Hi, we want a walking robot for our toy range next year: a humanoid, roughly the size of a child's doll, that a five-year-old switches on and puts on the floor. It should walk forward by itself with its legs and arms moving, with lights in the eyes and chest and some sound. Kids also want to pose it, so the arms must turn at the shoulder and bend at the elbow by hand, and stay where they're put, also while it walks. One on/off switch, no remote. We expect to sell 100,000 a year.

It has to fit our standard shelf box, which is 330 mm high and 220 mm wide inside, standing up with its arms down. Keep it under 650 g with cells in. It runs on 4.5 V from cells that any corner shop sells, and draws about 1.8 W while walking. One set should last three hours of play. On a hard floor it should do at least 30 mm a second; slower than that and kids lose interest. They'll grab its legs while it's running, and that mustn't break it. It has to pass EN 71-1 and EN 62115 for children over three: nothing small comes off under a 90 N pull, and the cells sit behind a door that needs a tool and keeps its own screw.

A contract toy maker will build it, a plastics moulder with a hand assembly line. Their moulds open and shut in one direction, with no moving side cores, and they have no plastic welding, so plan around that.

---

**What the toy has to survive**

I size everything for 650 g, a weight of 6.4 N. There are three hard cases. A child holds the legs while the motor runs. A child pulls any part with 90 N. A child pushes a toe, for which I take 20 N. Walking itself is a light load.

**Walking without falling over**

A true step lifts one foot, so the weight must first move over the other. With legs 73 mm apart and soles about 50 mm wide, the body would have to sway at least 10 mm each way, which needs a second motion. Driven wheels under stiff legs are simpler, but then the legs don't walk.

I choose a shuffle. The legs swing in opposition with both soles flat, and rollers in the shoes turn only forward. One shoe grips while the other rolls on.

A crank with a 3 mm throw works each leg 17 mm above the hip, so the leg swings asin(3/17) = 10.2° each way. With 75 mm from hip to ankle, one crank turn carries the toy 4 × 75 × 3/17 = 53 mm. At 50 rpm that is 44 mm/s before losses.

Each roller has a 12-tooth ratchet and two 13 mm tyres. A shoe can slip back π × 13/12 = 3.4 mm before it grips, twice a turn, which leaves 38 mm/s. The pawls drop by their own weight, so they are fitted dry.

**Keeping the soles flat**

With a rigid ankle, rollers 51.5 mm apart would tilt by 9 mm at the end of the swing, and the toy would stand on one of them. So two acetal links run inside each leg, as long as the leg, 8 mm ahead of the hip axis and 9 mm behind it. They keep the shoe parallel to the body.

Three 3 mm spring-steel shafts cross the gearbox and carry both legs and all four links. They are pressed into the end walls of a box that reaches out from the gearbox towards the legs, to keep the overhang short.

**One motor for four limbs**

A 130-size motor drives 8:32, 10:33, 10:34 and 10:35, which is 157:1. At its best point it gives 0.7 mN m. With 65% passed on, the crank gets 0.0007 × 157 × 0.65 = 0.07 N m.

Against that:
- The body rises and falls 1.2 mm twice a turn: about 0.008 N m.
- Rolling drag, taken as a fifth of half the weight, over 26.5 mm: 0.017 N m.
- Two arms held straight out: about 0.007 N m.

That is 0.032 N m, so there is a factor of two in hand.

A motor lying across would allow spur gears throughout. It measures 37 mm over shaft and terminals, and the levers that swing the arms leave 49.8 mm between them. After two 1.5 mm walls there would be under 5 mm a side for mounting screws and wires. I stand it upright over a crown gear, and the gearbox body is 20 mm wide.

Stalled, the motor would put 0.0027 × 157 × 0.65 = 0.28 N m on the crank. A spring clutch on the crankshaft slips first. Its spring gives about 10 N on 45° teeth at 5.4 mm radius. That is 0.054 N m without friction; with it I estimate 0.10 to 0.15 N m. The spring's force closes within the shaft, between a collar and a clip, so it doesn't rub on the gearbox.

**Arms that swing and can be posed**

A pin at the top of each leg's tongue rocks a slotted lever on the shoulder axis, about 13° each way. The arm is clamped to that lever by a 28 N spring. Two faces at 4 mm radius with friction of 0.2 hold 28 × 4 × 0.2 × 2 = 45 N mm. An arm held out needs about 16. A tight plastic fit would do the same when new, but it relaxes; the spring follows the wear.

Elbow and wrist are held by squeezed O-rings. The elbow has lugs that stop it when straight and at 80°.

**Shells for moulds that only open and shut**

All shells are ABS, 1.5 mm thick, injection moulded, with 1° of draft outside and 0.6° on ribs and bosses. Head and torso part into front and rear. Limbs and shoes part sideways, because their axes run across the body and the halves can then close over the pins. Openings such as the ear holes and shoulder bearings lie half in each shell, so they need no side core.

Screws of 2.6 mm close the shells. Bosses are cored down to the wall and about 14 mm long at most; where a shell is deeper, the other half's screw well reaches over to meet them.

Gears, cranks, levers, links, rollers and pawls are moulded acetal, which runs well on steel. The tyres are moulded rubber. The crankshaft is cold headed with its collar, then hardened. The cell contacts are stamped from 0.3 mm strip and nickel plated.

**Cells, boards and wires**

1.8 W at 4.5 V is 0.4 A. AAA cells hold about 0.8 Ah at that current, or two hours. AA cells hold about 1.8 Ah, or 4.5 hours. Three AA cells lie across the back. The door hooks in on two tabs, and its waisted screw is kept by a small washer.

A resettable fuse and the slide switch sit on one board below the cells. The main board is trapped in grooves on the gearbox's front. Its four plugs have 2, 3, 4 and 5 ways, so none fits another's socket. The controller also stops a stalled motor. Eye and chest lights have their own boards, and a bought 28 mm loudspeaker faces the back of the head. Wires pass beside the gearbox and up the hollow neck; none crosses a moving joint.

**Building and opening it**

Head, chest port, clutch and legs are built aside. The gearbox is closed round the gears, motor and main board, then the cranks and hip shafts are pressed in and the legs pushed on. The unit is screwed into the rear shell, the head laid in, the plugs fitted and the chest closed with six screws. Arms and cells follow.

Those six screws open the toy again and expose every plug. The legs are not meant for repair, as bonded knee caps cover a screw in each.

The shaft's flats let a crank go on either way round, so a fixture must set the pair half a turn apart.

**Check against the brief**

- **Box:** met. 291 mm high against 330, and 194 mm over the shoulders against 220.
- **Mass:** met on paper. The design figure is 450 g; adding up the parts with alkaline cells suggests nearer 565 g against 650. To be weighed.
- **Supply:** 4.5 V met. 1.8 W to be tested.
- **Three hours:** 4.5 expected, to be tested.
- **30 mm/s:** 35 to 40 expected at 4.5 V once play is counted, to be tested. Speed falls with the cells: at 4.5 × 30/38 = 3.6 V it is down to the limit, and they sag below that long before they are empty. A lower gear ratio must be worked out; the torque leaves room for it.
- **Posing:** the shoulder holds by the sum above. Elbow and wrist to be tested.
- **Switch, lights and sound:** one slide switch and no remote, met. The boards carry only the switch and the plugs' sockets so far: LEDs, controller and fuse must still be added for lights and sound.
- **Held legs:** to be tested. The clutch protects least near the ends of the swing, where the crank's leverage climbs; the crank pin and the leg's tongue have still to be worked out there.
- **Door:** tool and captive screw, met.
- **90 N pull and both standards:** to be tested. The small bonded trim depends on its glue, and the torso's sharp inside corners are a risk in the drop test; they need a radius before the moulds are cut.
- **Volume:** injection moulding suits 100,000 a year, but mould cavities and assembly hours aren't worked out yet.
- **The maker's limits:** met, but for one detail to be tested. Every moulding parts in one direction, and nothing is welded. The joint lines on the sides of the fingers and thumb run partly across that direction; they are only about 0.2 mm deep, but must spring out of the mould.

The weakest place is a pushed toe. 20 N at 56 mm puts 20 × 56/8 = 140 N into a link, if the other one, being pressed, bows aside. Its eye sees 140/(3.5 × 3) = 13 MPa, but the shaft, 14.8 mm out from the gearbox, sees 140 × 14.8/2.65 = 780 MPa. Spring wire takes about twice that. The shaft's near seat in the gearbox gives first: it carries 140 × 56.7/40.4 = 196 N on 7 mm², or 28 MPa, and ABS yields near 42, so a push of about 30 N loosens it. The press fit's own stress comes on top and isn't in that sum. This stays open: the seats must become longer or the shafts thicker, and the sum be done again.

Two smaller faults remain to be mended. Hair or grease can hold a pawl up, so the pawls need a light spring. The head can rock by about 1 mm at the crown, so the neck's groove must fit closer.

design.py (build123d, millimetres) builds the pieces and their assembly, and ends with product, the parts list, where each made piece names the folder of its shop programs. Its other words: bodies: what moves as one, the first standing still; joins: how the copies of a body hold; joints: a tree, each at 0 in the pose drawn; stops: copies that meet at the end of a range; loops: pins that close a linkage; couples: gears, screws, belts and cables; followers: pushed along until they touch; rolls: how it runs on the floor; cables: drawn only; order: each copy with the way it comes from, and how far; show: about six seconds of the product at work; along: threaded on before the wire is fixed; yearly: how many are made in a year; spec: the ratings, loads, sizes and flows of such a product; drives: what moves each axis. Part 1 of 4:

FILE: design.py
"""Space Warrior walking toy robot. x is to its left, -y forward, z up; left-hand pieces are drawn, right-hand ones mirrored."""

import math
from bisect import bisect
from functools import cache
from itertools import accumulate

from build123d import *


# An outline is a list of corners (u, v) or (u, v, radius). Rows are the half sections of a sculpted body:
# (station, from, to, height, fullness, place of the crest); fullness 2 is an ellipse, 4 nearly square.


def tan(angle):
    return math.tan(math.radians(angle))


def flipped(outline):
    return [(-c[0], *c[1:]) for c in reversed(outline)]


def whole(half):
    """A symmetric outline from its half at +u."""
    return half + flipped([c for c in half if c[0]])


def rect(u0, u1, v0, v1, radius=0):
    return [(u0, v0, radius), (u1, v0, radius), (u1, v1, radius), (u0, v1, radius)]


def centred(rows):
    """Rows (station, half width, height, fullness) of a symmetric body."""
    return [(r[0], -r[1], r[1], *r[2:]) for r in rows]


# ---- Moulding and screws
WALL = 1.5  # head and torso
THIN = 1.5  # limbs, trim and gearbox
DRAFT = 1
CORE_DRAFT = 0.6  # ribs and bosses
PLAY = 0.2  # between mouldings that move
GLUE = 0.05  # bond line
RELIEF = 0.8  # height of raised panels
SCREW_D, PILOT_D, SCREW_HOLE_D = 2.6, 2.1, 2.9  # tapping screws for plastics
BOSS_D, WELL_D, WELL_FLOOR, WELL_WALL = 5.2, 5.4, 1.6, 1.1
# A shell's screw is (u, v, floor): its boss is cored down to the wall, which lies floor from the seam.
BOSS_LENGTH = 13  # where a shell is deeper, the other half's well reaches over the seam to the boss
NEST, NEST_PLAY = 1.2, 0.1  # each boss enters a socket in that well, which locates the halves
LIP_H, LIP_T, LIP_LAND, LIP_PLAY = 1, 0.7, 0.65, 0.07  # stepped seam of head and torso
LEAD_IN = 0.4  # at the mouths of bores and the ends of shafts
PEG_D = 3

# ---- Head (heights above the floor)
HELMET = centred([(226.5, 48.5, 38.5, 2.5), (236, 50, 39.5, 2.3), (246, 50.3, 40, 2.2), (258, 49.6, 39.3, 2.2), (266.5, 47.2, 36.5, 2.2), (273.5, 43, 32, 2.2),
    (280, 36.5, 25.5, 2.2), (284, 29, 18, 2.2), (287.5, 18, 10, 2.1)])
FACE = centred([(201.5, 24, 23.5, 2.1), (203.5, 30.5, 28, 2.3), (207, 35.7, 32, 2.6), (212, 40.2, 35.2, 2.8), (218, 43.3, 36.8, 2.9), (226, 44.6, 37.2, 2.8),
    (242, 44.8, 37.5, 2.6), (254, 43.8, 36.6, 2.5), (268, 39.5, 32, 2.4)])
FACE_TOP = 264
NAPE_TOP = 231
FACE_GAP = [(-60, 261.5), (-22, 260.3, 16), (-10, 243, 30), (-7, 228.6, 4), (2, 225.6), (2, 215), (-60, 215)]  # side outline of the helmet's opening
VISOR = [(0, 267.3, 39.8, 90), (14, 267, 38.8, 89), (26, 266, 34.8, 84), (35, 263.7, 30.2, 65), (41.5, 258.5, 25.4, 40), (45.3, 250.5, 18.8, 17), (47, 240, 12.6, 5),
    (47.3, 232.5, 10.3, 1), (47.2, 225.5, 9, 0)]  # rim: x, z, nose, lean
VISOR_R, VISOR_END = 2.4, [(0, 226.8), (-9.4, 227.4, 7), (-18, 245), (-50, 245), (-50, 290), (0, 290)]
VISOR_TAB = whole([(5.6, 257.6, 0.6), (8, 263)])
BROW, BROW_HEIGHT = whole([(7.5, 252, 0.6), (10.6, 257.5, 0.6), (33, 256.6), (37, 265)]), 0.6
EYE_X, EYE_Z = 20.7, 241.7
EYE = [(12.3, 227.9, 0.8), (35, 228.4, 12.8), (35, 255.3, 12.8), (12, 253.4, 0.8), (2.6, 241, 19)]
EYE_FLOOR = 22  # ahead of the seam
EYE_RING = [(8.2, 0), (11.8, 0), (11.7, 3.6, 0.4), (10.8, 3.6), (10.6, 2.8), (9.6, 3.4), (9.5, 5.6, 0.4), (8.3, 5.6, 0.4)]
PUPIL_D, PUPIL_HEIGHT = 8.4, 8.5
EYE_SCREWS = [(0, EYE_Z - 6), (0, EYE_Z + 6)]
EYE_BOARD = (52, 20)
MOUTH_Z, MOUTH = 220.3, (38, 5)
MUZZLE = [(14, whole([(23, 202.5, 4), (33.5, 215, 12), (33.5, 229.5, 1)])), (29, whole([(21.5, 203.2, 4), (31.5, 215, 12), (31.5, 229, 1)])),
    (39.5, whole([(18.5, 207, 3), (21.6, 215, 8), (21.6, 227, 1)]))]  # depth, outline
MUZZLE_SIDE = [(-33, 228.6), (-39, 225.6, 2.5), (-39, 215, 6), (-35, 208.2, 14), (-26.5, 203.6), (-15, 203.3), (-15, 228.9)]
MUZZLE_Y = 39
CROWN_BASE, CROWN_SEAT, CROWN_HALF = 255, 270.2, 27.3
CROWN_FLANGE = 24
CROWN = centred([(x, y, z - CROWN_BASE, 2.2) for x, y, z in ((-CROWN_HALF - 0.3, 32, 283.5), (-25, 34, 286), (-14, 38, 289.6), (0, 39.4, 291), (14, 38, 289.6),
    (25, 34, 286), (CROWN_HALF + 0.3, 32, 283.5))])
EAR_Z, EAR_X = 246.5, 51.8
EAR_MOUNT = [(0, 44), (19.5, 44), (16.7, 50.2), (15, 50.5), (14.2, EAR_X - 0.5), (0, EAR_X + 0.7)]
EAR_NECK_D = 16
EAR_CAP = [(0, 4.5), (6.4, 3.9), (6.7, -2.6), (7.9, -2.6), (7.95, 0.3), (8.05, 3.1), (11.3, 1.9), (11.4, 0.3), (12.3, 0.3), (12.6, -0.35), (13.2, -0.4), (12.8, 2.6, 3), (8.8, 4.9), (8.2, 4.5), (7.6, 5.3),
    (4, 5.9, 20), (0, 6)]
NECK_D, NECK_GROOVE_D, DECK_Z = 46, 42, 199
HEAD_SCREWS = [(s * x, z, floor) for x, z, floor in ((34, 220, 26), (35.5, 269, 20)) for s in (1, -1)]
SPEAKER_Z, SPEAKER_Y = 243, 33
GRILLE = [(0, 0)] + [polar(r, 360 * k / n) for r, n in ((5, 6), (10, 12)) for k in range(n)]
CLAMP_SPAN, CLAMP_W = 38, 7
FOAM_T, FOAM_GAP = 1.5, 1  # pad between clamp and magnet, free and squeezed

# ---- Torso (heights above the floor)
CHEST_HALF, CHEST_CREST = [(8, 138, 198.6, 50.3, 2.4), (22, 138, 198.6, 49.4, 2.45), (35, 139.5, 198.4, 46.8, 2.6), (44, 142, 198, 43.2, 2.7), (48.7, 145.5, 197.4, 39.8, 2.6)], 169.5
CHEST = [(*row, CHEST_CREST) for row in flipped(CHEST_HALF) + CHEST_HALF]
WAIST = centred([(114, 39.2, 30.5, 2.4), (132, 40.1, 30.5, 2.4), (139, 41.5, 31.5, 2.5), (148, 43, 33, 2.6)])
PELVIS = centred([(84, 9, 11, 2), (86, 17.5, 19.5, 2.1), (89, 24, 26, 2.1), (94, 29.5, 33, 2.2), (100, 33.5, 37.5, 2.2), (107, 37.7, 40.5, 2.2), (113, 42.4, 41.8, 2.2),
    (117.5, 44.2, 41.8, 2.2), (122.5, 42.8, 40, 2.2), (131, 42.2, 35, 2.3)])
BACK_SHARE = 0.68  # depth of the back against the front
BELT_Z = 127.2
BELT_TOP = whole([(10, 121, 60), (38, BELT_Z, 20), (60, BELT_Z), (60, 150)])  # the room above the belt, which dips under the port
SIDE_PLATE = [(0, 54, 159, 198), (15, 53.2, 161, 194.5), (36, 47.5, 162.5, 170)]  # depth, outer face, bottom, top
DECK = [(0, 186), (27.5, 186), (26, DECK_Z - 0.9), (0, DECK_Z + 3.5)]
BUCKLE = whole([(6, 89.5, 2), (9.8, 97, 8), (10, 106.5, 1.5)])
BUCKLE_SIDE = [(-20, 108), (-43.5, 107.5), (-47, 104.8, 1.5), (-44, 96, 12), (-33, 89), (-20, 88)]
KNOB = whole([(7, 103), (6, 115.2, 5.2)])
YOKE = whole([(4.8, 174.2, 4), (11.6, 190.8, 1), (23.5, 191.8, 0.6), (25, 195.2, 0.6)])
BADGE = whole([(3.4, 177.3, 3.1), (8.9, 192.6, 5), (0, 194.4, 14)])
BADGE_Z, BADGE_DOME = 186, 16
BADGE_RIM, BADGE_RIM_HEIGHT = 1.4, 1.4
BAR = [(29, 156), (41, 157.8, 3.4), (41, 150.2, 3.4), (30.5, 147.6)]
BAR_HEIGHT, BAR_PEG = 2.6, (37, 153.4)
STRAP = [(0, 38.4, 13, 5.4), (20, 38.3, 13, 5), (38, 37.7, 13, 4.6), (52, 35.8, 13, 4.3), (66, 31, 13, 4), (79, 24, 12.6, 3.8),
    (92, 15.5, 11.6, 3.5)]  # angle from the top, middle, width, height
STRAP_PEGS = [(31, 188), (24, 178.8)]
LEG_SLOT_X, LEG_SLOT_Y, LEG_SLOT_Z = 21.2, 19.8, 115
TORSO_SCREWS = [(s * x, z, floor) for x, z, floor in ((38, 191.2, 29.5), (32, 131.5, 17.5), (9, 93.5, 27)) for s in (1, -1)]
TORSO_NEST_PLAY = 0.3  # the stepped seam locates the torso's halves; their sockets only lead each boss to its screw

# ---- Chest port: a ball that looks forward and down; sizes along its axis are from the ball's centre
PORT_Y, PORT_Z, PORT_TILT = -29.5, 151.2, 35
BALL_R, COLLAR_AT, COLLAR_R = 30.5, 11, 33
PORT_R, CUP_FLOOR, CUP_R = 19.3, 9, 12.5
ARCH_R, ARCH_TOOTH_R, ARCH_THICK = 22.9, 25.7, 1.3
ARCH_TEETH = [(36, 9), (90, 12), (144, 9)]  # middle and half width, degrees
LAMP_D, LAMP_HEIGHT = 13.6, 9
PORT_SCREW_X = 21.5
CHEST_BOARD, CHEST_SCREW_X, CHEST_BOARD_AT = (28, 15), 10.8, 2.5
DOME_R, DOME_RISE = 20.5, 12
DOME_FLANGE_D, DOME_FLANGE_T = 40.4, 0.9  # trapped between bezel and arch
DOME_FACETS = [(0, 1, 0), (15, 6, 0), (29, 12, 0.5), (43, 18, 0), (56, 18, 0.5)]  # lean, count, offset

# ---- Battery bay for three AA cells (IEC LR6)
CELL_D, CELL_LENGTH, CELL_PITCH = 14.3, 50.3, 15
BAY_Z, BAY_HALF, BAY_FLOOR, PACK_Y = 163, 28.2, 19.8, 37
CELL_Y = BAY_FLOOR + CELL_D / 2 + 0.1
PACK = whole([(29, 131, 3), (33, 141, 8), (33.3, 192, 5)])
DOOR_HALF, DOOR_TOP, DOOR_BOTTOM, DOOR_SCREW_Z, DOOR_TAB_X = 30, 187.4, 132.4, 137, 15
CONTACT_T, CONTACT_W, CONTACT_H, CONTACT_TAB, CONTACT_TAIL = 0.3, 11, 12.5, 3.4, 5
CONTACT_EYE, CONTACT_EYE_D = 3.4, 1.5
CONTACT_BEND, CONTACT_BEND_R = 60, 0.4  # the tab is bent over behind the bay's floor
PIP_D, PIP_H = 3, 0.7  # embossed for each cell: it meets the plus pole, or seats the spring
RAIL_H, RAIL_T, RAIL_SLOT, RAIL_LAP = 11, 1.1, 0.45, 0.9  # the contacts slide down between rails
DOOR_NECK_D, DOOR_NECK, DOOR_THREAD = 1.9, 7, 5  # the door's screw is waisted
KEEPER_D, KEEPER_T = 4.5, 0.5  # snapped over the thread on to the waist, it keeps the screw in the door

# ---- Boards and plugs
BOARD_T = 0.8
SWITCH_BOARD, SWITCH_BOARD_Y, SWITCH_Z, SWITCH_SCREW_X = (36, 12), 19.2, 113, 14
MAIN_BOARD, MAIN_T, MAIN_BOARD_Y, MAIN_BOARD_Z = (48, 18), 1.2, 16, 183  # ahead of the gearbox
MAIN_TONGUE = (16, 1.2)  # at its top and bottom, trapped in the gearbox's grooves
LEAD_PITCH, LEAD_D = 2.54, 0.9
CELL_PADS, SUPPLY_PADS, EYE_PADS = (8, 3.7), (8, -3.7), (9, -6)  # pairs of holes for leads
CHEST_PADS = [(-LEAD_PITCH, -5.4), (LEAD_PITCH, -5.4)]
SWITCH_PIN_D, SWITCH_PEG_D = 0.9, 1.4
SOCKETS, SOCKET_ROW = {"Supply": (19.5, 2), "Motor": (-17, 3), "Chest": (-5.5, 4), "Head": (8, 5)}, -4  # place and ways: no plug fits another's socket
PH_PITCH, PH_END, PH_SIDES, PH_HEIGHT, PH_MATED, PH_PIN, PH_HOLE_D = 2, 1.95, (-2.8, 1.7), 6, 8, 0.5, 0.75  # JST PH series

# ---- Axes
HIP_Z, LEG_X, LEG_LENGTH = 105, 36.5, 75
ANKLE_Z = HIP_Z - LEG_LENGTH
SHOULDER_Z, ARM_X, ARM_LENGTH = 180, 75, 49
ELBOW_BEND, ELBOW_MOST = 40, 80  # as drawn, and at the stop

# ---- Upper arm (from the shoulder axis, in the seam); 1 is the outer half, -1 the inner
SHOULDER = {1: [(18.6, 0), (18.2, 11, 25), (15, 22.2, 1.5), (0, 22.2)], -1: [(18.6, 0), (18.3, 8, 25), (16.4, 16.6, 1), (0, 16.6)]}
SHOULDER_SLOPE = {1: [(23.2, 2.5), (10, -18), (10, -30), (40, -30), (40, 2.5)], -1: [(17, 12), (10, -18), (10, -30), (40, -30), (40, 12)]}
BARREL_D, BARREL_END = 31, 20.5
ARM_NECK = centred([(-41, 10, 10.4, 2.7), (-24, 10, 10.4, 2.7), (-10, 10.8, 10.6, 2.7)])
ARM_BAND = centred([(-33.8, 12.2, 12.5, 2.7), (-22, 12.2, 12.5, 2.7)])
BAND_RIBS, BAND_RIB_W = {1: (9.3,), -1: (1.9, 5.6, 9.3)}, 2.4  # from the middle, fore and aft; the insert covers the outer side
ARM_PANELS = [(whole([(7.6, -14.6, 0.8), (12.2, -2)]), 0.5), (whole([(4.8, -11, 0.6), (8.4, -2)]), 1)]
KNUCKLE_D, KNUCKLE_HALF, PIVOT_D = 20, 7.5, 6
STOP_R, STOP_SPAN = (5.2, 7.8), 60  # radii and angle of the lug on each cheek
ARM_SCREWS = [(0, -12.5, 19), (0, -29, 11)]
SLEEVE_D, SLEEVE_H, SLEEVE_RIBS = 9.4, 6.5, 6  # round the shoulder spring: they carry its seat
PAD = whole([(12.3, -1.8, 1.5), (16.4, 12, 12), (16.6, 26)])
PAD_X, PAD_R = 0.8, 20.4
PAD_CORING = [(-10.4, -17.4), (12, -17.4), (15, -12), (15, 12), (12, 17.4), (-10.4, 17.4), (-13.4, 12), (-13.4, -12)]
PAD_RIBS = [(-16.2, 14.6), (-12.2, 19), (-8, 17.4), (-4, 20.2), (0, 18), (4, 20.2), (8, 17.4), (12.2, 19), (16.2, 14.6)]  # place and radius of valleys and crests
RIB_LIFT = 2.3
INSERT_FRONT = [(5, 0), (21, 0), (21.6, -13, 3), (17.7, -20, 2), (16.8, -34.5, 3), (11, -39.2), (5, -39.2)]
INSERT = whole([(5, -39, 2), (7.2, -21), (7.4, -14.5, 2), (12, -8.5, 4), (12, -1, 1)])

# ---- Forearm (from the elbow, hanging) and hand (from the wrist)
FOREARM_LENGTH = 37.5
FOREARM = centred([(-FOREARM_LENGTH, 12.3, 13, 2.4), (-35.8, 14.4, 15.3, 2.3), (-30, 15.8, 16.6, 2.3), (-20, 15.8, 16.4, 2.3), (-9, 13.6, 14.8, 2.5), (0, 10.8, 13.2, 3),
    (6, 8.2, 12, 3.4), (9.8, 3.6, 10.6, 3.4)])
ELBOW_GAP = [(-25, -6.4), (0, -11.2, 11), (9, -7.2), (25, -7.2), (25, 15), (-25, 15)]
CUFFS = [(-27.5, -21.5, 0.45)]  # from, to, height
ELBOW_CAP_D, ELBOW_CAP_X = 10, 14.4
FOREARM_SCREWS = {1: (0, -22.3, 15), -1: (6.5, -16, 13)}  # by the side of their heads; the outer one lies under the cap
FOREARM_CAP = rect(-5.5, 5.5, -26.5, -7, 5.2)
WRIST_DROOP = 23
HAND = [(8.6, 6), (9.4, 0), (12.4, -6.5, 9), (11.2, -15.6, 9), (7.3, -21.6, 6), (-0.3, -26.4, 6), (-14, -27.6, 2.6), (-13.6, -21.4, 2.6), (-3.6, -19.2, 5), (1.6, -13, 7),
    (-2.8, -6, 3), (-3.4, 6)]
HAND_SIDE = whole([(10.2, -30), (10.2, -8, 10), (7.4, 1, 6), (7, 8)])
FINGERS, FINGER_PITCH, FINGER_ROOT = 4, 5.1, -10.5
KNUCKLES = [((12.1, -11), (1, -12.4)), ((7.4, -21.7), (-0.6, -15.6)), ((-5, -27.3), (-6.4, -19.6))]  # lines across the fingers, outside and inside
PALM = [(-20, -3.6), (7.4, -3.6, 2), (9.4, -8, 6), (8.6, -14.9, 5), (5.4, -20.1, 4), (-1.2, -23.2, 4), (-20, -24)]
THUMB = [(6, 0, 2.6), (-7, 3.2, 5), (-12.3, 0, 5), (-15.6, -7, 6), (-15, -15.6, 2.4), (-9.2, -15.8, 2.4), (-7.6, -7.4, 3), (-2, -6.4), (6, -6, 2.6)]
THUMB_Y = (-15.4, -10.3)
THUMB_ROOT, THUMB_ROOT_Z = [(-11, -12.2), (7, -12.2), (7, -7), (-3, -7), (-11, -10.4)], (-6.2, 1)  # in plan: it joins the thumb's whole base to the hand
THUMB_CORING = (-10.2, -8, -3.2, -0.8)  # leaves the root two ribs and an end wall
THUMB_JOINTS = [((-7.5, 3.6), (-3.6, -7)), ((-16, -6.6), (-7, -8.6))]
STEM_D, STEM_LENGTH, STEM_FLANGE_D, STEM_ROOT = 8, 7.6, 11.4, 0.5
WRIST_RING_Z, WRIST_BLOCK = 2.5, 4.6
RING_CORD, RING_GAP = 1.5, 1.2  # O-rings 6 x 1.5 and 8 x 1.5, squeezed to keep elbow and wrist as they are set

# ---- Leg (from the hip axis, in the seam): height, front, back, inner and outer width, fullness
LEG = [(-85, -25.6, 15.5, 23, 23.4, 3), (-80, -25.8, 16.2, 22, 22.5, 3), (-74, -25.3, 17, 20.3, 20.8, 3), (-68, -23, 17.3, 18.2, 18.7, 3),
    (-60, -19.2, 16.5, 16.5, 16.7, 2.8), (-50, -16.2, 15.5, 15.5, 15.3, 2.6), (-40, -14.3, 15, 15, 13.8, 2.5), (-30, -13.4, 14.8, 14.6, 12.2, 2.4),
    (-20, -13.2, 14.6, 14.2, 11.6, 2.4), (-1, -13, 14.4, 13.8, 11.4, 2.4)]
LEG_HEM = [(-40, -80), (-8, -81, 20), (30, -74.5), (30, -95), (-40, -95)]
HIP_BLOCK = [(-13.5, -13, 6), (15.2, -13, 6), (15.2, 6.3, 6), (0, 9, 20), (-13.5, 5, 7)]
HIP_WIDTH = {1: 8.6, -1: 14.6}
HIP_PAD, HIP_PAD_X = [(-4, -2, 2), (9, -2, 2), (9, -18, 3), (-1, -18, 3)], 14
HIP_EYE = (-8, -1.5)
LEG_BANDS = [[(-30, -31), (30, -25), (30, -29.5), (-30, -35.5)], [(-30, -41), (-9, -41, 1), (-10, -53), (-13, -53), (-14, -58.5), (-30, -58.5)],
    [(-30, -63.5), (-15, -63.5, 1), (-16.5, -69.5, 1), (-30, -69.5)]]
SHIN_PANEL_HALF, SHIN_OVAL = 7.6, rect(-5.4, 5.4, -68.8, -62.6, 2.9)
KNEE_Z, KNEE_X, KNEE_CAP_D = -48, 17.4, 13
ANKLE_CAP_D, ANKLE_CAP_X, ANKLE_CAP_HEIGHT = 22, 19.3, 5.8
LEG_SCREWS = [(0, KNEE_Z, 12.7), (0, -22, 10.2)]
ROD_D, ROD_Y, ROD_TOP, ROD_RIBS, RIB_PITCH = 6.8, 14.6, 2.4, 8, 2.6
DAMPER_Y = 11
DAMPER = centred([(z, half, y - DAMPER_Y, 3.6) for z, half, y in ((-60.5, 4.2, 21.6), (-58, 5.7, 23.8), (-42, 6.4, 22.6), (-38.5, 7.6, 22.3), (-32, 7.6, 21.6), (-28.8, 5.4, 19))])
STRIP_PEGS = [(0, -36), (0, -55)]

# ---- Shoe (from the floor under the ankle, in the seam)
SOLE_Z, SHOE_DECK = 1.2, 18.6
SHOE = [(SOLE_Z, -56, 33.5, 24.7, 3.7, -24), (7, -56, 33.5, 24.9, 3.7, -24), (13, -55.3, 33, 24.4, 3.6, -24), (19.5, -53, 32, 23, 3.5, -23),
    (25, -47.5, 30, 21, 3.4, -21), (30, -40, 27, 18, 3.2, -19), (33, -34.5, 24, 14.5, 3, -19), (35, -30.5, 20, 10, 2.7, -19)]
SHOE_MOUTH = [(-22, 48), (-30.3, 31, 25), (-25.5, SHOE_DECK, 1), (18.5, SHOE_DECK, 3), (21.5, 27), (21.5, 48)]
TURRET, TURRET_HALF = [(-13, 10), (14, 10), (14, 35.5, 4), (-13, 35.5, 4)], 8
TURRET_BEVEL = [(1.2, 14.1), (10, 12.6), (10, 14.1)]  # in plan: its back slopes away from the leg's hem
WELTS, WELT = [rect(-70, -17, -5, 5), rect(-1, 50, -5, 5)], 1.4
TOE_BAND_HALF = 10.3
TOE_CAP = [(-70, -5), (-27, -5), (-30, 12.8, 3), (-70, 14.3)]
TREAD_HALF, TREADS = 8.4, (6.6, 9.4, 12)
SHOE_FLUTES = [[(-43, 16, 1), (-27.5, 17.1, 1), (-28, 19.9, 1), (-42, 18.8, 1)], [(-41, 21.4, 1), (-20, 23.4, 1), (-20, 26.2, 1), (-39, 24.2, 1)],
    [(-42, 27.4, 1), (-36, 27.8, 1), (-31, 40), (-37, 40)]]
INSTEP = whole([(3.5, -45, 1), (7.5, -38), (7.5, -20)])
SHOE_SCREWS = [(-46, 9, 20.6), (2, 9, 23)]
ROLLER_Y, TYRE_D, ROLLER_D, ROLLER_HALF = (-33, 18.5), 13, 8, 6
AXLE_LENGTH, ANKLE_PIN_LENGTH = 20, 28
TYRE_GRIP = 0.6  # a tyre is stretched so much on its roller
SKID, SKID_HALF = rect(29.5, 33.4, 0.5, SOLE_Z + 0.8), 9  # under the heel, just off the floor: it catches a lean of 11 degrees backwards
RATCHET_TEETH, RATCHET_R, RATCHET_ROOT, RATCHET_HALF = 12, 5.7, 4.7, 1.5
PAWL_AT, PAWL_PIN_D = (8.3, 5.8), 2.4  # from the roller's axis
PAWL_WEB = 1  # ties each pawl's post to its axle's boss
PAWL_LIFT, PAWL_STOP_Z = 12, 15.25  # a tooth lifts a pawl 7 degrees; a rib from the deck stops it long before it could tip over
PAWL_STOPS = [[(-31.5, PAWL_STOP_Z), (-30.3, PAWL_STOP_Z), (-24.6, 17.5), (-25.4, 18.4), (-31.5, 16.1)], rect(20, 21.1, PAWL_STOP_Z, 19.2)]

# ---- Drive: module 0.5, 8:32 crown, 10:33, 10:34, 10:35 = 157:1
MODULE, SHIFT, BACKLASH, CROWN_BACKLASH = 0.5, 0.3, 0.08, 0.12
MOTOR_TEETH, CROWN_TEETH, PINION_TEETH, SECOND_TEETH, THIRD_TEETH, OUTPUT_TEETH = 8, 32, 10, 33, 34, 35
THROW, CRANK_RISE, CRANK_PIN_D, CRANK_X = 3, 17, 4, 14.6
HIP_SWING = math.degrees(math.asin(THROW / CRANK_RISE))
CRANK_Z = HIP_Z + CRANK_RISE
THIRD_Z = CRANK_Z + MODULE * (OUTPUT_TEETH + PINION_TEETH) / 2 + 0.1
SECOND_Z = THIRD_Z + MODULE * (THIRD_TEETH + PINION_TEETH) / 2 + 0.1
CROWN_GEAR_Z = SECOND_Z + MODULE * (SECOND_TEETH + PINION_TEETH) / 2 + 0.1
MOTOR_Z = CROWN_GEAR_Z + 13.1  # its shaft ends 0.9 above the crown's hub
CROWN_HUB_D, CROWN_RING, CROWN_ROOT, CROWN_TIP = 6.3, (7.7, 8.65), -2.85, -1.68
PINION_FACE, PINION_HUB, PINION_HUB_D = 3.6, 3, 5.3
GATE_POCKET_W, GATE_POCKET = 1.6, 0.6  # in the hubs of the second and third gear
SHAFT_D, PIN_D, RUN, SNUG = 3, 2, 0.12, 0.03
TIGHT = 0.02  # pressed bores are smaller by this share
CRANKSHAFT_D, CRANKSHAFT_LENGTH, CRANK_FLATS, COLLAR_D, COLLAR_T = 4, 41.4, 3, 6.5, 1.5
HIP_SHAFT_LENGTH, HIP_GRIP = 82, 0.04  # and its interference in the gearbox
CASE_HALF, CASE_Y, CASE_BOTTOM = 10, 12.9, 99
CASE_TOP = MOTOR_Z + 26.3
CASE_SCREWS = [(y, z, 8.5) for y, z in ((-13.2, 115), (-13.4, 163.2), (13.4, 163.2), (13.2, 129))]
CASE_NEST_PLAY = 0.3  # along the gearbox's slotted socket, and all round in the two that don't locate
HIP_BOX, HIP_SEAT, CRANK_BEARING = rect(-13.6, 13.6, HIP_Z - 4.4, HIP_Z + 4.4, 4), 3, 2.6
CASE_EARS, EAR_SCREW_X, CASE_EAR_Y = (139.2, 170), 14.2, 10
LINK_Y, LINK_T, LINK_W, LINK_EYE_D, LINK_HUB_D = (-8, 9), 3, 3.6, 6.6, 5.6  # the centre of mass lies between the two links
TONGUE_X, TONGUE_T, TONGUE_HALF, TONGUE_LENGTH = 21.9, 2.5, 7, 42.5
LEVER_X, LEVER_T, JOURNAL_D, SPIGOT_D, STUB_D = 24.9, 2.4, 10, 6, 9.4
LEVER_HUB_D = 12.6
CLUTCH_X, CLUTCH_T, CLUTCH_TEETH, CLUTCH_LIFT, SPRING_POCKET, SPRING_SEAT = -3.6, 2.8, 8, 0.7, -5, -10.4
COLLAR_X = CLUTCH_X + CLUTCH_T - COLLAR_T
SHIM_T, CLIP_T, CLIP_GROOVE_D = 0.5, 0.6, 3.2  # DIN 988 and DIN 6799
CLIP_X = SPRING_SEAT - SHIM_T - CLIP_T
SHOULDER_SPRING = {"outer": 8.5, "wire": 1, "length": 7}  # 28 N on dry faces: the arm slips at 0.045 N m; held out, it asks 0.016
SPIGOT_END = ARM_X - BARREL_END + THIN + SHOULDER_SPRING["length"]
GUARD_Z = 156

# ---- Bought units: loudspeaker 28 mm, slide switch, motor 130
SPEAKER_D = 28  # outside diameter
SPEAKER_H = 5  # depth over all
SPEAKER_RIM = 2  # width of the gasket on the rim
SPEAKER_RIM_H = 0.6  # gasket thickness
SPEAKER_TRAY = 2.6  # basket depth, rim to floor
SPEAKER_FLOOR = 22  # diameter of the basket's floor
SPEAKER_CUP = 13.5  # magnet cup diameter
SPEAKER_VENT = 2.2  # vents in the floor
SLIDE_SWITCH_L = 8.6  # body length along the travel
SLIDE_SWITCH_W = 4.4  # body width
SLIDE_SWITCH_H = 4.5  # body height, along the lever
SLIDE_SWITCH_TURN = 0  # 0: lever up from the board, 90: lever level with the board
SLIDE_SWITCH_MID = 2.25  # height of the body's middle above the board
SLIDE_SWITCH_LEVER = 6  # how far the lever stands out
SLIDE_SWITCH_LEVER_X = 2  # lever size along the travel
SLIDE_SWITCH_LEVER_Y = 1.5  # lever size across
SLIDE_SWITCH_TRAVEL = 2  # travel from one position to the next
SLIDE_SWITCH_WAYS = 2  # positions
SLIDE_SWITCH_PINS = [[-2, 0], [0, 0], [2, 0]]  # pins' places on the board, x and y
SLIDE_SWITCH_PEGS = [-4.1, 4.1]  # x of the frame's solder legs, if it has them
SLIDE_SWITCH_PIN = 0.6  # pin width
DC_MOTOR_D = 20.1  # can diameter
DC_MOTOR_FLATS = [15.1]  # thickness over the can's flats; none if it is round
DC_MOTOR_BODY = 25  # length of the can and its end cap
DC_MOTOR_CAP = 5  # length of the end cap
DC_MOTOR_TABS = 3  # length of the terminals behind it
DC_MOTOR_SHAFT = 2  # shaft diameter, round
DC_MOTOR_SHAFT_L = 9  # shaft's end from the front
DC_MOTOR_BOSS = 6.1  # boss round the shaft, diameter
DC_MOTOR_BOSS_H = 1.6  # boss height
DC_MOTOR_SCREWS = []  # threads in the front from the middle, along x; none if it is clamped
DC_MOTOR_THREAD = 0  # their thread
DC_MOTOR_VENTS = []  # cooling windows in the can, height; none if closed


# ======== Modelling aids
FRONT = Plane.XZ  # u = x, v = z, heights forward
SIDE = Plane.YZ  # u = y, v = z, heights to the robot's left
PLAN = Plane.XY


def contour(outline, grow=0, height=0):
    """The outline as a wire at that height, set out by grow, with its corners rounded."""
    spots = [Vector(c[0], c[1], height) for c in outline]
    hand = math.copysign(1, sum(a.cross(b).Z for a, b in zip(spots, spots[1:] + spots[:1])))
    corners = []
    for k, spot in enumerate(spots):
        come, go = (spot - spots[k - 1]).normalized(), (spots[(k + 1) % len(spots)] - spot).normalized()
        turn = math.atan2(come.cross(go).Z, come.dot(go))
        spot += (come + go).cross(Vector(0, 0, hand)) * (grow / (1 + come.dot(go)))
        radius = outline[k][2] if len(outline[k]) > 2 else 0
        radius = radius and max(radius + grow * hand * math.copysign(1, turn), 0.2)
        reach = radius * math.tan(abs(turn) / 2)
        corners.append((spot - come * reach, spot + (go - come).normalized() * radius * (1 / math.cos(turn / 2) - 1), spot + go * reach, radius))
    edges = []
    for (start, middle, end, radius), following in zip(corners, corners[1:] + corners[:1]):
        edges += [Edge.make_three_point_arc(start, middle, end)] if radius else []
        edges.append(Edge.make_line(end, following[0]))
    return Wire(edges)


def prism(outline, start, end, on, draft=DRAFT, grow=0):
    """The outline, true at height start, drawn to height end and narrowing by the draft."""
    if not draft:
        return Solid.extrude(on * Face(contour(outline, grow, start)), on.z_dir * (end - start))
    return Solid.make_loft([on * contour(outline, grow, start), on * contour(outline, grow - abs(end - start) * tan(draft), end)], ruled=True)


def post(spot, d, start, end, on, draft=CORE_DRAFT):
    """A round post of diameter d at height start, narrowing by the draft towards height end."""
    length = abs(end - start)
    base = Plane(on.from_local_coords((*spot, start)), on.x_dir, on.z_dir * math.copysign(1, end - start))
    return Solid.make_cone(d / 2, d / 2 - length * tan(draft), length, base) if draft else Solid.make_cylinder(d / 2, length, base)


def turned(profile, on, spot=(0, 0), side=1):
    """The outline (radius, height) revolved about the normal through spot."""
    face = Plane.XZ * Face(contour([(c[0], side * c[1], *c[2:]) for c in profile]))
    return on.location * Pos(*spot) * Solid.revolve(face, 360, Axis.Z)


def half_space(on, side, height=0):
    return prism(rect(-400, 400, -400, 400), height, height + side * 400, on, 0)


def half_section(station, u0, u1, height, fullness, crest, lean, tilt, side):
    """Half a superellipse over the parting plane; lean and tilt are the draft of its flanks and of its plane."""
    turns = [k * math.pi / 200 for k in range(201)]
    rise = [height * math.sin(t) ** (2 / fullness) if 0 < k < 200 else 0 for k, t in enumerate(turns)]
    fine = [(crest + ((u1 - crest - lean * w) if t < math.pi / 2 else (u0 - crest + lean * w)) * abs(math.cos(t)) ** (2 / fullness), station + tilt * w, side * w)
        for t, w in zip(turns, rise)]
    run = [0, *accumulate(math.dist(a, b) for a, b in zip(fine, fine[1:]))]
    spots = [(bisect(run, s := run[-1] * k / 14) - 1, s) for k in range(1, 14)]
    points = [fine[0], *(tuple(a + (b - a) * (s - run[i]) / (run[i + 1] - run[i]) for a, b in zip(fine[i], fine[i + 1])) for i, s in spots), fine[-1]]
    ways = [Vector(-lean, way * tilt, way * side).normalized() * (run[-1] / 14) for way in (1, -1)]
    return Wire([Edge.make_spline(points, ways, parameters=list(range(15)), scale=False), Edge.make_line(fine[-1], fine[0])])


def faired(rows, count):
    """Rows at even steps, on curves that pass through the given ones and never overshoot them."""
    steps = [math.hypot(b[0] - a[0], max(abs(q - p) for p, q in zip(a[1:4], b[1:4]))) for a, b in zip(rows, rows[1:])]
    rates = [[(q - p) / h for p, q in zip(a, b)] for a, b, h in zip(rows, rows[1:], steps)]
    slopes = [rates[0], *([2 * p * q / (p + q) if p * q > 0 else 0 for p, q in zip(a, b)] for a, b in zip(rates, rates[1:])), rates[-1]]
    run, out = [0, *accumulate(steps)], []
    for i in range(count):
        k = min(bisect(run, s := i * run[-1] / (count - 1)), len(steps)) - 1
        t, h = (s - run[k]) / steps[k], steps[k]
        out.append([(1 + 2 * t) * (1 - t) ** 2 * a + t * (1 - t) ** 2 * h * p + t * t * (3 - 2 * t) * b + t * t * (t - 1) * h * q
            for a, b, p, q in zip(rows[k], rows[k + 1], slopes[k], slopes[k + 1])])
    return out


def hull(rows, on, side, grow=0, count=16):
    """A smooth half body through the rows, on that side of the plane, set out by grow (in, if negative). Flanks and ends have draft."""
    fine = faired([(*r[:5], r[5] if len(r) > 5 else (r[1] + r[2]) / 2) for r in rows], 300)
    first, last, way, out = fine[0][0], fine[-1][0], math.copysign(1, grow), []
    for r in faired(fine, 40) if grow else ():  # a ball of radius grow rolls along each of the three profiles
        at = min(max(r[0] + min(grow, 0) * (2 * (r[0] - first) / (last - first) - 1), first), last)
        near = [(f, math.sqrt(grow**2 - (f[0] - at) ** 2)) for f in fine if abs(f[0] - at) < abs(grow)]
        out.append((at + max(grow, 0) * (2 * (at - first) / (last - first) - 1), *(s * max(s * f[i] + lift for f, lift in near) for i, s in ((1, -way), (2, way), (3, way))), *r[4:]))
    rows, wires = faired(out or fine, count), []
    for k, r in enumerate(rows):
        a, b = rows[max(k - 1, 0)], rows[min(k + 1, count - 1)]
        steep = min(math.hypot(1, max(abs(b[1] - a[1]), abs(b[2] - a[2])) / (b[0] - a[0])), 3)
        wires.append(on * half_section(*r, tan(1.5 * DRAFT) * steep, tan(DRAFT) * (1 - 2 * (r[0] - rows[0][0]) / (rows[-1][0] - rows[0][0])), side))
    return Solid.make_loft(wires)


def height_at(rows, station, u):
    """The height of a hull's surface over that spot."""
    _, u0, u1, height, fullness, crest = min(faired(rows, 300), key=lambda r: abs(r[0] - station))
    return height * max(1 - abs((u - crest) / ((u1 if u > crest else u0) - crest)) ** fullness, 0) ** (1 / fullness)


def union(*solids):
    return solids[0].fuse(*solids[1:])


def common(a, *others):
    for b in others:
        a = Part(a.intersect(b).solids())
    return a


def bore(spot, d, mouth, end, on, draft=0, lead=LEAD_IN):
    """A hole of diameter d with a lead-in at its mouth, narrowing by the draft towards its end."""
    way = math.copysign(1, end - mouth)
    return turned([(0, mouth), (d / 2 + lead, mouth), (d / 2, mouth + way * lead), (d / 2 - abs(end - mouth) * tan(draft), end), (0, end)], on, spot)


def peg(spot, d, root, tip, on):
    """A pin of diameter d with a lead-in at its tip."""
    return turned([(0, root), (d / 2, root), (d / 2, tip - math.copysign(LEAD_IN, tip - root)), (d / 2 - LEAD_IN, tip), (0, tip)], on, spot)


def screw_boss(spot, start, end, on):
    return post(spot, BOSS_D, start, end, on, -CORE_DRAFT)


def pilot(spot, start, end, on):
    return bore(spot, PILOT_D, start, end, on, 0.55, 0.3)


# In the next functions, side is that of the half which has the feature.
def boss_top(screw):
    """How far from the seam the boss ends; below zero it stands over the seam."""
    return screw[2] - BOSS_LENGTH if screw[2] > BOSS_LENGTH else -NEST


def head_seat(screw):
    return WELL_FLOOR - boss_top(screw)


def shell_boss(screw, side, on, deep):
    return screw_boss(screw[:2], side * boss_top(screw), side * deep, on)


def shell_pilot(screw, side, on):
    return pilot(screw[:2], side * boss_top(screw), side * screw[2], on)


def well_tube(screw, side, on, deep):
    return post(screw[:2], WELL_D + 2 * WELL_WALL, -side * (boss_top(screw) + NEST), side * deep, on, -CORE_DRAFT)


def screw_well(screw, side, on, deep):
    """The counterbore that sinks a screw to its seat, and the hole through the floor."""
    seat = head_seat(screw)
    return [post(screw[:2], WELL_D, side * seat, side * deep, on, -CORE_DRAFT), post(screw[:2], SCREW_HOLE_D, side * (seat - WELL_FLOOR), side * (seat + 1), on, 0)]


def boss_socket(screw, side, on, play=NEST_PLAY):
    return bore(screw[:2], BOSS_D + play, -side * (boss_top(screw) + NEST), -side * boss_top(screw), on, 0, 0.3)


def over_seam(side, on, bosses=(), wells=()):
    """The parts of these screws' bosses and wells that stand in the other half."""
    return [*(shell_boss(p, side, on, 0) for p in bosses if boss_top(p) < 0), *(well_tube(p, side, on, 0) for p in wells if boss_top(p) > 0)]


def plug_d(screw, height):
    """What is bonded in a screw's well has this diameter at that height."""
    return WELL_D + 2 * (height - head_seat(screw)) * tan(CORE_DRAFT) - 2 * GLUE


def seam_band(form, outer, inner, height):
    """The strip of a rear shell's seam that lies between two depths under its skin, drawn forward to that height."""
    level = 0.2
    outside, inside = (Sketch(form(-depth).intersect(Face(FRONT.offset(-level) * contour(rect(-300, 300, -300, 300)))).faces()) for depth in (outer, inner))
    return Part([Solid.extrude(Pos(0, -level) * face, (0, -height, 0)) for face in (outside - inside).faces()])


def seam_lip(form, gaps):
    return seam_band(form, LIP_LAND + LIP_PLAY, LIP_LAND + LIP_PLAY + LIP_T, LIP_H) - gaps


def seam_rebate(form, gaps):
    return seam_band(form, LIP_LAND, WALL + 0.3, LIP_H + 0.1) - gaps


def mirrored(part):
    with BuildPart() as other:
        add(part.mirror(Plane.YZ))
    return other.part


# ======== Head
def neck(side, grow=0):
    """Half of the neck: its groove lies in the torso's deck, and a key at the back keeps the head from turning."""
    r, groove, low = NECK_D / 2, NECK_GROOVE_D / 2, DECK_Z - WALL - 0.5
    if grow:
        return common(turned([(0, low - 4), (groove + grow, low - 4), (groove + grow, DECK_Z - grow), (r + grow, DECK_Z + 1 - grow), (r + grow, 205), (0, 205)], PLAN),
            half_space(FRONT, side))
    return common(turned([(0, low - 2.5), (groove - WALL, low - 2.1), (r, low - 1.8), (r, low - 0.4), (groove, low), (groove, DECK_Z + 0.1), (r, DECK_Z + 0.5), (r, 203),
        (0, 203)], PLAN), half_space(FRONT, side))


@cache
def face_hull(grow=0):
    return hull(FACE, FRONT, 1, grow)


@cache
def helmet_hull(side, grow=0):
    return hull(HELMET, FRONT, side, grow)


def ear_mounts(side, grow=0):
    profile = EAR_MOUNT if not grow else [(0, 42), (18.5 + grow, 42), (14.6 + grow, EAR_X - 0.5 + grow), (0, EAR_X + 0.7 + grow)]
    return [common(turned(profile, SIDE, (0, EAR_Z), s), half_space(FRONT, side)) for s in (1, -1)]


def helmet_openings(side):
    """The crown's bay and the ears' holes."""
    return [prism(rect(-CROWN_HALF - 0.1, CROWN_HALF + 0.1, CROWN_SEAT, 300), 0, side * 45, FRONT, -CORE_DRAFT),
        *(post((0, EAR_Z), EAR_NECK_D, s * 47, s * 55, SIDE, 0) for s in (1, -1))]


def crown_cheeks(side):
    """Walls beside the crown's bay, notched for its flanges."""
    notch = prism(rect(-40, 40, CROWN_SEAT - 2, CROWN_SEAT + THIN + 0.25), 0, side * (CROWN_FLANGE / 2 + 0.1), FRONT, CORE_DRAFT)
    return [prism(rect(s * (CROWN_HALF - 1), s * (CROWN_HALF + 0.1 + THIN), CROWN_SEAT + 0.2, 290), 0, side * 45, FRONT, -CORE_DRAFT) - notch for s in (1, -1)]


def visor_rim():
    """A round bead from ear to ear; behind its nose it runs straight back into the helmet."""
    wires = []
    for x, z, nose, lean in [(-x, z, nose, 180 - lean) for x, z, nose, lean in VISOR[:0:-1]] + VISOR:
        out = Vector(math.cos(math.radians(lean)), 0, math.sin(math.radians(lean)))
        on = Plane((x, 0, z), out, out.cross(Vector(0, -1, 0)))
        wires.append(on * contour(whole([(VISOR_R + 0.25, nose - 14), (VISOR_R, nose, VISOR_R - 0.15)])))
    return common(Solid.make_loft(wires), prism(VISOR_END, -60, 60, SIDE, 0))


def face_gap(grow=0):
    return prism(FACE_GAP, -70, 70, SIDE, 0, grow)


@cache
def head_rebate():
    return seam_rebate(head_rear_form, half_space(PLAN, -1, DECK_Z + 6.5))


@cache
def make_helmet_front():
    with BuildPart() as room:
        add(union(helmet_hull(1, -WALL), *ear_mounts(1, -WALL)))
        add([face_gap(WALL), *crown_cheeks(1), *(shell_boss(p, 1, FRONT, 40) for p in HEAD_SCREWS[2:])], mode=Mode.SUBTRACT)
    with BuildPart() as helmet:
        add([helmet_hull(1), *ear_mounts(1)])
        add(face_gap() - prism(VISOR_TAB, 30, 62, FRONT), mode=Mode.SUBTRACT)
        add(visor_rim())
        add([room.part, face_room()], mode=Mode.SUBTRACT)
        add([*helmet_openings(1), *(shell_pilot(p, 1, FRONT) for p in HEAD_SCREWS[2:])], mode=Mode.SUBTRACT)
        add(head_rebate(), mode=Mode.SUBTRACT)
    return helmet.part


def face_room():
    return common(face_hull(BROW_HEIGHT + PLAY), prism(rect(-60, 60, 190, FACE_TOP + PLAY), 0, 45, FRONT))


def face_form(grow=0):
    muzzle = common(prism(MUZZLE_SIDE, -40, 40, SIDE, 0, grow), Solid.make_loft([FRONT * contour(outline, grow * 1.2, y) for y, outline in MUZZLE], ruled=True))
    return union(face_hull(grow), neck(1, grow), muzzle)


def face_openings():
    return [*(prism(eye, 20, 42, FRONT, -DRAFT) for eye in (EYE, flipped(EYE))),
        prism(rect(-MOUTH[0] / 2, MOUTH[0] / 2, MOUTH_Z - MOUTH[1] / 2, MOUTH_Z + MOUTH[1] / 2, 0.3), 30, 42, FRONT, 0)]


@cache
def make_face_plate():
    with BuildPart() as room:
        add(face_form(-WALL))
        add([*(shell_boss(p, 1, FRONT, 40) for p in HEAD_SCREWS[:2]), *(screw_boss(p, EYE_FLOOR, 40, FRONT) for p in EYE_SCREWS)], mode=Mode.SUBTRACT)
    with BuildPart() as face:
        add(face_form())
        add(common(face_hull(BROW_HEIGHT), prism(BROW, 15, 42, FRONT)))
        add([room.part, prism(rect(-60, 60, FACE_TOP, 280), 0, 45, FRONT, -DRAFT)], mode=Mode.SUBTRACT)
        add([*face_openings(), *(shell_pilot(p, 1, FRONT) for p in HEAD_SCREWS[:2]), *(pilot(p, EYE_FLOOR, 35.6, FRONT) for p in EYE_SCREWS)], mode=Mode.SUBTRACT)
        add(head_rebate(), mode=Mode.SUBTRACT)
    return face.part


@cache
def head_rear_form(grow=0):
    return union(helmet_hull(-1, grow), hull(FACE, FRONT, -1, grow) - half_space(PLAN, 1, NAPE_TOP), neck(-1, grow), *ear_mounts(-1, grow))


def head_rear_openings():
    return [*(post((x, SPEAKER_Z + z), 2.6, -36, -42, FRONT, 0) for x, z in GRILLE), *(cut for p in HEAD_SCREWS for cut in screw_well(p, -1, FRONT, 40))]

@cache
def make_head_rear():
    lugs, top = [(s * CLAMP_SPAN / 2, SPEAKER_Z) for s in (1, -1)], SPEAKER_H + FOAM_GAP - SPEAKER_Y
    with BuildPart() as seat:  # ring for the loudspeaker's rim
        add(post((0, SPEAKER_Z), SPEAKER_D + 3, -SPEAKER_Y + 2, -42, FRONT, -2 * DRAFT))
        add([post((0, SPEAKER_Z), SPEAKER_D + 0.3, -SPEAKER_Y, -SPEAKER_Y + 3, FRONT, -DRAFT),
            post((0, SPEAKER_Z), SPEAKER_D - 2.4, -SPEAKER_Y + 1, -43, FRONT, 2 * DRAFT)], mode=Mode.SUBTRACT)
    with BuildPart() as room:
        add(head_rear_form(-WALL))
        add([seat.part, *crown_cheeks(-1), *(well_tube(p, -1, FRONT, 40) for p in HEAD_SCREWS), *(screw_boss(p, top, -42, FRONT) for p in lugs)], mode=Mode.SUBTRACT)
    with BuildPart() as rear:
        add(head_rear_form())
        add(prism(rect(-2, 2, DECK_Z - WALL - 1.1, DECK_Z + 0.7), -NECK_GROOVE_D / 2 + 1, -NECK_D / 2 + 0.3, FRONT, 0))  # key
        add([room.part, prism(rect(-1.5, 1.5, 190, MOTOR_Z + DC_MOTOR_BODY + DC_MOTOR_TABS + 0.2), -NECK_D, 0, FRONT, 0)],
            mode=Mode.SUBTRACT)  # the neck passes over the motor's terminals
        add([*over_seam(-1, FRONT, wells=HEAD_SCREWS), seam_lip(head_rear_form, [half_space(PLAN, -1, DECK_Z + 7), *helmet_openings(1)])])
        add([*helmet_openings(-1), *head_rear_openings(), *(boss_socket(p, -1, FRONT) for p in HEAD_SCREWS), *(pilot(p, top, -36, FRONT) for p in lugs)], mode=Mode.SUBTRACT)
    return rear.part


def crown_form(grow=0):
    return hull(CROWN, Plane((0, 0, CROWN_BASE), (0, 1, 0), (0, 0, 1)), 1, grow)


@cache
def make_crown():
    with BuildPart() as crown:
        add(crown_form())
        with Locations((0, 0, CROWN_SEAT)):  # flanges, trapped by the helmet
            Box(2 * CROWN_HALF + 6, CROWN_FLANGE, THIN, align=(Align.CENTER, Align.CENTER, Align.MIN))
        add([crown_form(-THIN), half_space(PLAN, -1, CROWN_SEAT)], mode=Mode.SUBTRACT)
    return crown.part


@cache
def make_ear():
    with BuildPart() as ear:
        add(turned(EAR_CAP, PLAN))
    return ear.part


@cache
def make_eye_lens_left():
    with BuildPart() as lens:
        add(face_hull(PLAY))
        add(face_hull(-1.3), mode=Mode.SUBTRACT)
        add(prism(EYE, 20, 42, FRONT, -DRAFT, -GLUE), mode=Mode.INTERSECT)
    return lens.part


def make_eye_lens_right():
    return mirrored(make_eye_lens_left())


@cache
def make_eye_mask():
    """Both eye sockets on one bridge, behind the lenses."""
    back, eyes = EYE_FLOOR - THIN, (EYE, flipped(EYE))
    with BuildPart() as mask:
        add([prism(eye, back, 40, FRONT, DRAFT, 1.1) for eye in eyes])
        add(face_hull(-WALL - 0.25), mode=Mode.INTERSECT)
        add(prism(rect(-11, 11, EYE_Z - 9.5, EYE_Z + 9.5), back, EYE_FLOOR, FRONT, 0))
        add([prism(eye, EYE_FLOOR, 42, FRONT, -DRAFT, -0.4) for eye in eyes], mode=Mode.SUBTRACT)
        add([post((s * EYE_X, EYE_Z), 2 * (EYE_RING[0][0] - GLUE), EYE_FLOOR, EYE_FLOOR + 1.2, FRONT, 0) for s in (1, -1)])  # spigots for the rings
        add([post(p, BOSS_D, back, back - 2, FRONT, 0) for p in EYE_SCREWS])  # spacers for the board
        add([*(post((s * EYE_X, EYE_Z), PUPIL_D + 2 * GLUE, 15, 30, FRONT, 0) for s in (1, -1)), *(post(p, SCREW_HOLE_D, 15, 30, FRONT, 0) for p in EYE_SCREWS)], mode=Mode.SUBTRACT)
    return mask.part


@cache
def make_eye_ring():
    with BuildPart() as ring:
        add(turned(EYE_RING, PLAN))
    return ring.part


def lamp_cap(d, height, wall, flange):
    """A domed cap over an LED, with a flange under z = 0."""
    r = d / 2
    return turned([(r - wall + 0.1, -1), (r + flange, -1), (r + flange, 0), (r, 0), (r - 0.1, height, r - 0.3), (0, height), (0, height - wall),
        (r - wall - 0.1, height - wall, r - wall - 0.3)], PLAN)


@cache
def make_pupil():
    with BuildPart() as pupil:
        add(lamp_cap(PUPIL_D, PUPIL_HEIGHT + THIN, 1.2, 1.2))
    return pupil.part


@cache
def make_mouth():
    with BuildPart() as mouth:
        with BuildSketch():
            RectangleRounded(MOUTH[0] + 1.6, MOUTH[1] + 1.4, 1)  # flange, bonded behind the face
        extrude(amount=-1.2)
        with BuildSketch():
            RectangleRounded(MOUTH[0] - 2 * GLUE, MOUTH[1] - 2 * GLUE, 0.3)
        extrude(amount=WALL - 0.3)
    return mouth.part


@cache
def make_speaker_clamp():
    with BuildPart() as clamp:
        with BuildSketch():
            SlotCenterToCenter(CLAMP_SPAN, CLAMP_W)
            with GridLocations(CLAMP_SPAN, 0, 2, 1):
                Circle(SCREW_HOLE_D / 2, mode=Mode.SUBTRACT)
        extrude(amount=WALL)
    return clamp.part


# ======== Torso
ACROSS = Plane((0, 0, 0), (0, 0, 1), (0, -1, 0))  # u = z, stations across the chest, heights forward
PORT = Plane((0, PORT_Y, PORT_Z), (1, 0, 0), (0, *polar(-1, PORT_TILT)))


def shallower(rows, side):
    return rows if side > 0 else [(*r[:3], r[3] * BACK_SHARE, *r[4:]) for r in rows]


@cache
def chest_hull(side, grow=0):
    return hull(shallower(CHEST, side), ACROSS, side, grow, 14)


def collar(grow=0):
    """The hood round the chest port."""
    rings = [Wire.make_circle(r + grow, PORT.offset(at + grow)) for r, at in ((COLLAR_R - 1.2, COLLAR_AT), (COLLAR_R, COLLAR_AT - 1.4))]
    foot = Plane((0, -9, PORT_Z - 4), (1, 0, 0), (0, -1, 0)).location * Wire.make_circle(35 + grow)
    return Solid.make_loft([*rings, foot], ruled=True)


def side_plates(side, grow=0):
    """The faceted plates that the arms turn against."""
    stations = [(y * (1 if side > 0 else BACK_SHARE) + grow * (y > 20), x + grow, low - grow, high + grow) for y, x, low, high in SIDE_PLATE]
    plate = Solid.make_loft([FRONT * contour([(42, low - 1), (x - 3.2, low - 0.5), (x, low + 2.5), (x, high - 2.5), (x - 2.6, high - 0.3), (42, high - 0.3)], 0,
        side * y) for y, x, low, high in stations], ruled=True)
    return [plate, plate.mirror(Plane.YZ)]


def strap_form(side=1, grow=0, count=len(STRAP)):
    """A ridge that runs from the top of the shoulder down to the port."""
    wires, rows = [], shallower(CHEST, side)
    for angle, x, width, height in STRAP[:count]:
        _, _, top, deep, fullness, crest = min(faired(rows, 100), key=lambda r: abs(r[0] - x))
        up, out = polar(1, angle)
        radius = ((abs(up) / (top - crest)) ** fullness + (out / deep) ** fullness) ** (-1 / fullness)
        on = Plane((x, 0, crest), (1, 0, 0), Vector(1, 0, 0).cross(Vector(0, -side * out, up)))
        flank = width / 2 - height * tan(35)
        wires.append(on * contour(whole([(width / 2 + 4 * tan(35), radius - 4), (flank, radius + height, 2)]), grow))
    return Solid.make_loft(wires)


@cache
def torso_form(side, grow=0):
    upper = union(chest_hull(side, grow), hull(shallower(WAIST, side), FRONT, side, grow, 8), *side_plates(side, grow),
        common(turned([(r and r + grow, z + grow) for r, z in DECK], PLAN), half_space(FRONT, side)))
    pelvis = hull(shallower(PELVIS, side), FRONT, side, grow, 20)
    if side < 0:
        return union(upper, pelvis - prism(rect(-60, 60, BELT_Z + grow, 150), 0, -40, FRONT, -3), prism(PACK, -12, -PACK_Y - grow, FRONT, 2, grow))
    buckle = common(prism(BUCKLE_SIDE, -15, 15, SIDE, 0, grow), prism(BUCKLE, 24, 50, FRONT, 2, grow + 0.5))
    socket = post((0, 0), 2 * (BALL_R - 0.3 - grow), COLLAR_AT - 0.2 + grow, 30, PORT, -DRAFT)
    return union(upper - socket, pelvis - prism(BELT_TOP, 0, 50, FRONT, -3, -grow), collar(grow), buckle)


def torso_notches(side):
    """Openings along the seam: legs, arm journals, neck."""
    legs = [prism(rect(s * LEG_SLOT_X, s * 60, 70, LEG_SLOT_Z), 0, side * LEG_SLOT_Y, FRONT, CORE_DRAFT) for s in (1, -1)]
    arms = [post((0, SHOULDER_Z), JOURNAL_D + PLAY, s * 49, s * 58, SIDE, 0) for s in (1, -1)]
    keyway = [prism(rect(-2.3, 2.3, DECK_Z - 4, DECK_Z + 3), -18, -NECK_D / 2, FRONT, 0)] if side < 0 else []
    return [*legs, *arms, *keyway, post((0, 0), NECK_GROOVE_D + PLAY, DECK_Z - 5, DECK_Z + 6, PLAN, 0)]


def torso_ribs(side):
    """Shelves over the leg slots, whose edges keep the legs on their shafts, ribs beside the arms' bearings, and a saddle under the gearbox"""
    keep = [prism(rect(s * LEVER_X, s * 60, LEG_SLOT_Z + 1, LEG_SLOT_Z + 2), 0, side * 45, FRONT, -CORE_DRAFT) for s in (1, -1)]
    arms = [prism(rect(s * 48.5, s * 60, SHOULDER_Z + v, SHOULDER_Z + v + 0.9), 0, side * 40, FRONT, -CORE_DRAFT) for s in (1, -1) for v in (-7.9, 7)]
    return [*keep, *arms, prism(rect(-0.55, 0.55, 80, CASE_BOTTOM - 0.4), 0, side * 45, FRONT, -CORE_DRAFT)]


def trim_pegs():
    return [(s * x, z) for x, z in (*STRAP_PEGS, BAR_PEG) for s in (1, -1)] + [(0, BADGE_Z)]


def torso_front_openings():
    port_y, port_z = PORT.offset(COLLAR_AT).origin.Y, PORT.offset(COLLAR_AT).origin.Z
    window = prism(rect(-17, 17, port_z - 13, port_z + 15.5, 10), 20, 60, FRONT, -DRAFT)
    slots = [prism(rect(s * PORT_SCREW_X - 1.5, s * PORT_SCREW_X + 1.5, port_z - 1.4, port_z + 2.6, 1.3), -port_y - 5, -port_y + 3, FRONT, -DRAFT) for s in (1, -1)]
    return [window, *slots, *(post((x, z), PEG_D, (y := height_at(CHEST, x, z)) - 6, y + 5, FRONT, -CORE_DRAFT) for x, z in trim_pegs())]


def chest_panels():
    """The raised yoke round the badge, and the frames of the side bars."""
    return common(chest_hull(1, RELIEF), Part([prism(YOKE, 24, 55, FRONT), *(prism(bar, 28, 52, FRONT, DRAFT, 1.2) for bar in (BAR, flipped(BAR)))]))


def badge_rim():
    return common(chest_hull(1, BADGE_RIM_HEIGHT), prism(BADGE, 28, 58, FRONT, DRAFT, BADGE_RIM)) - prism(BADGE, 26, 58, FRONT, -DRAFT, 0.05)


def torso_rear_form(grow):
    return torso_form(-1, grow)


def shoulder_line(grow=0):
    """The seam has no step at the neck and under the straps."""
    return prism(rect(-44, 44, 192, 210), -5, 5, FRONT, 0, grow)


@cache
def torso_rebate():
    return seam_rebate(torso_rear_form, shoulder_line(-0.3))


@cache
def make_torso_front():
    with BuildPart() as room:
        add(torso_form(1, -WALL))
        add([*torso_ribs(1), *(shell_boss(p, 1, FRONT, 50) for p in TORSO_SCREWS)], mode=Mode.SUBTRACT)
    with BuildPart() as front:
        add(torso_form(1))
        add([chest_panels(), common(prism(KNOB, 35, 47, FRONT, 3), Solid.make_sphere(16, Plane((0, -29, 106.5))))])
        add(badge_rim())
        add(room.part, mode=Mode.SUBTRACT)
        add([*torso_notches(1), *torso_front_openings(), *(shell_pilot(p, 1, FRONT) for p in TORSO_SCREWS)], mode=Mode.SUBTRACT)
        add(torso_rebate(), mode=Mode.SUBTRACT)
    return front.part


def bay_outline():
    return rect(-BAY_HALF, BAY_HALF, BAY_Z - 1.5 * CELL_PITCH, BAY_Z + 1.5 * CELL_PITCH, 0.8)


def contact_places():
    """Side and height of the two terminals and of the two links between cells."""
    return [(1, BAY_Z - CELL_PITCH), (-1, BAY_Z + CELL_PITCH)], [(-1, BAY_Z - CELL_PITCH / 2), (1, BAY_Z + CELL_PITCH / 2)]


def contact_rails():
    """An angle beside each edge of each contact."""
    rails, slot, face = [], BAY_HALF - RAIL_SLOT, BAY_HALF - RAIL_SLOT - RAIL_T
    for group, width in zip(contact_places(), (CONTACT_W, CONTACT_W + CELL_PITCH)):
        for s, z in group:
            angle = [(face, -RAIL_LAP), (slot, -RAIL_LAP), (slot, 0.1), (BAY_HALF + 1, 0.1), (BAY_HALF + 1, 2.4), (face, 2.4)]
            rails += [prism([(s * x, z + edge * (width / 2 + v)) for x, v in angle], -BAY_FLOOR, -BAY_FLOOR - RAIL_H, FRONT, CORE_DRAFT) for edge in (1, -1)]
    return rails
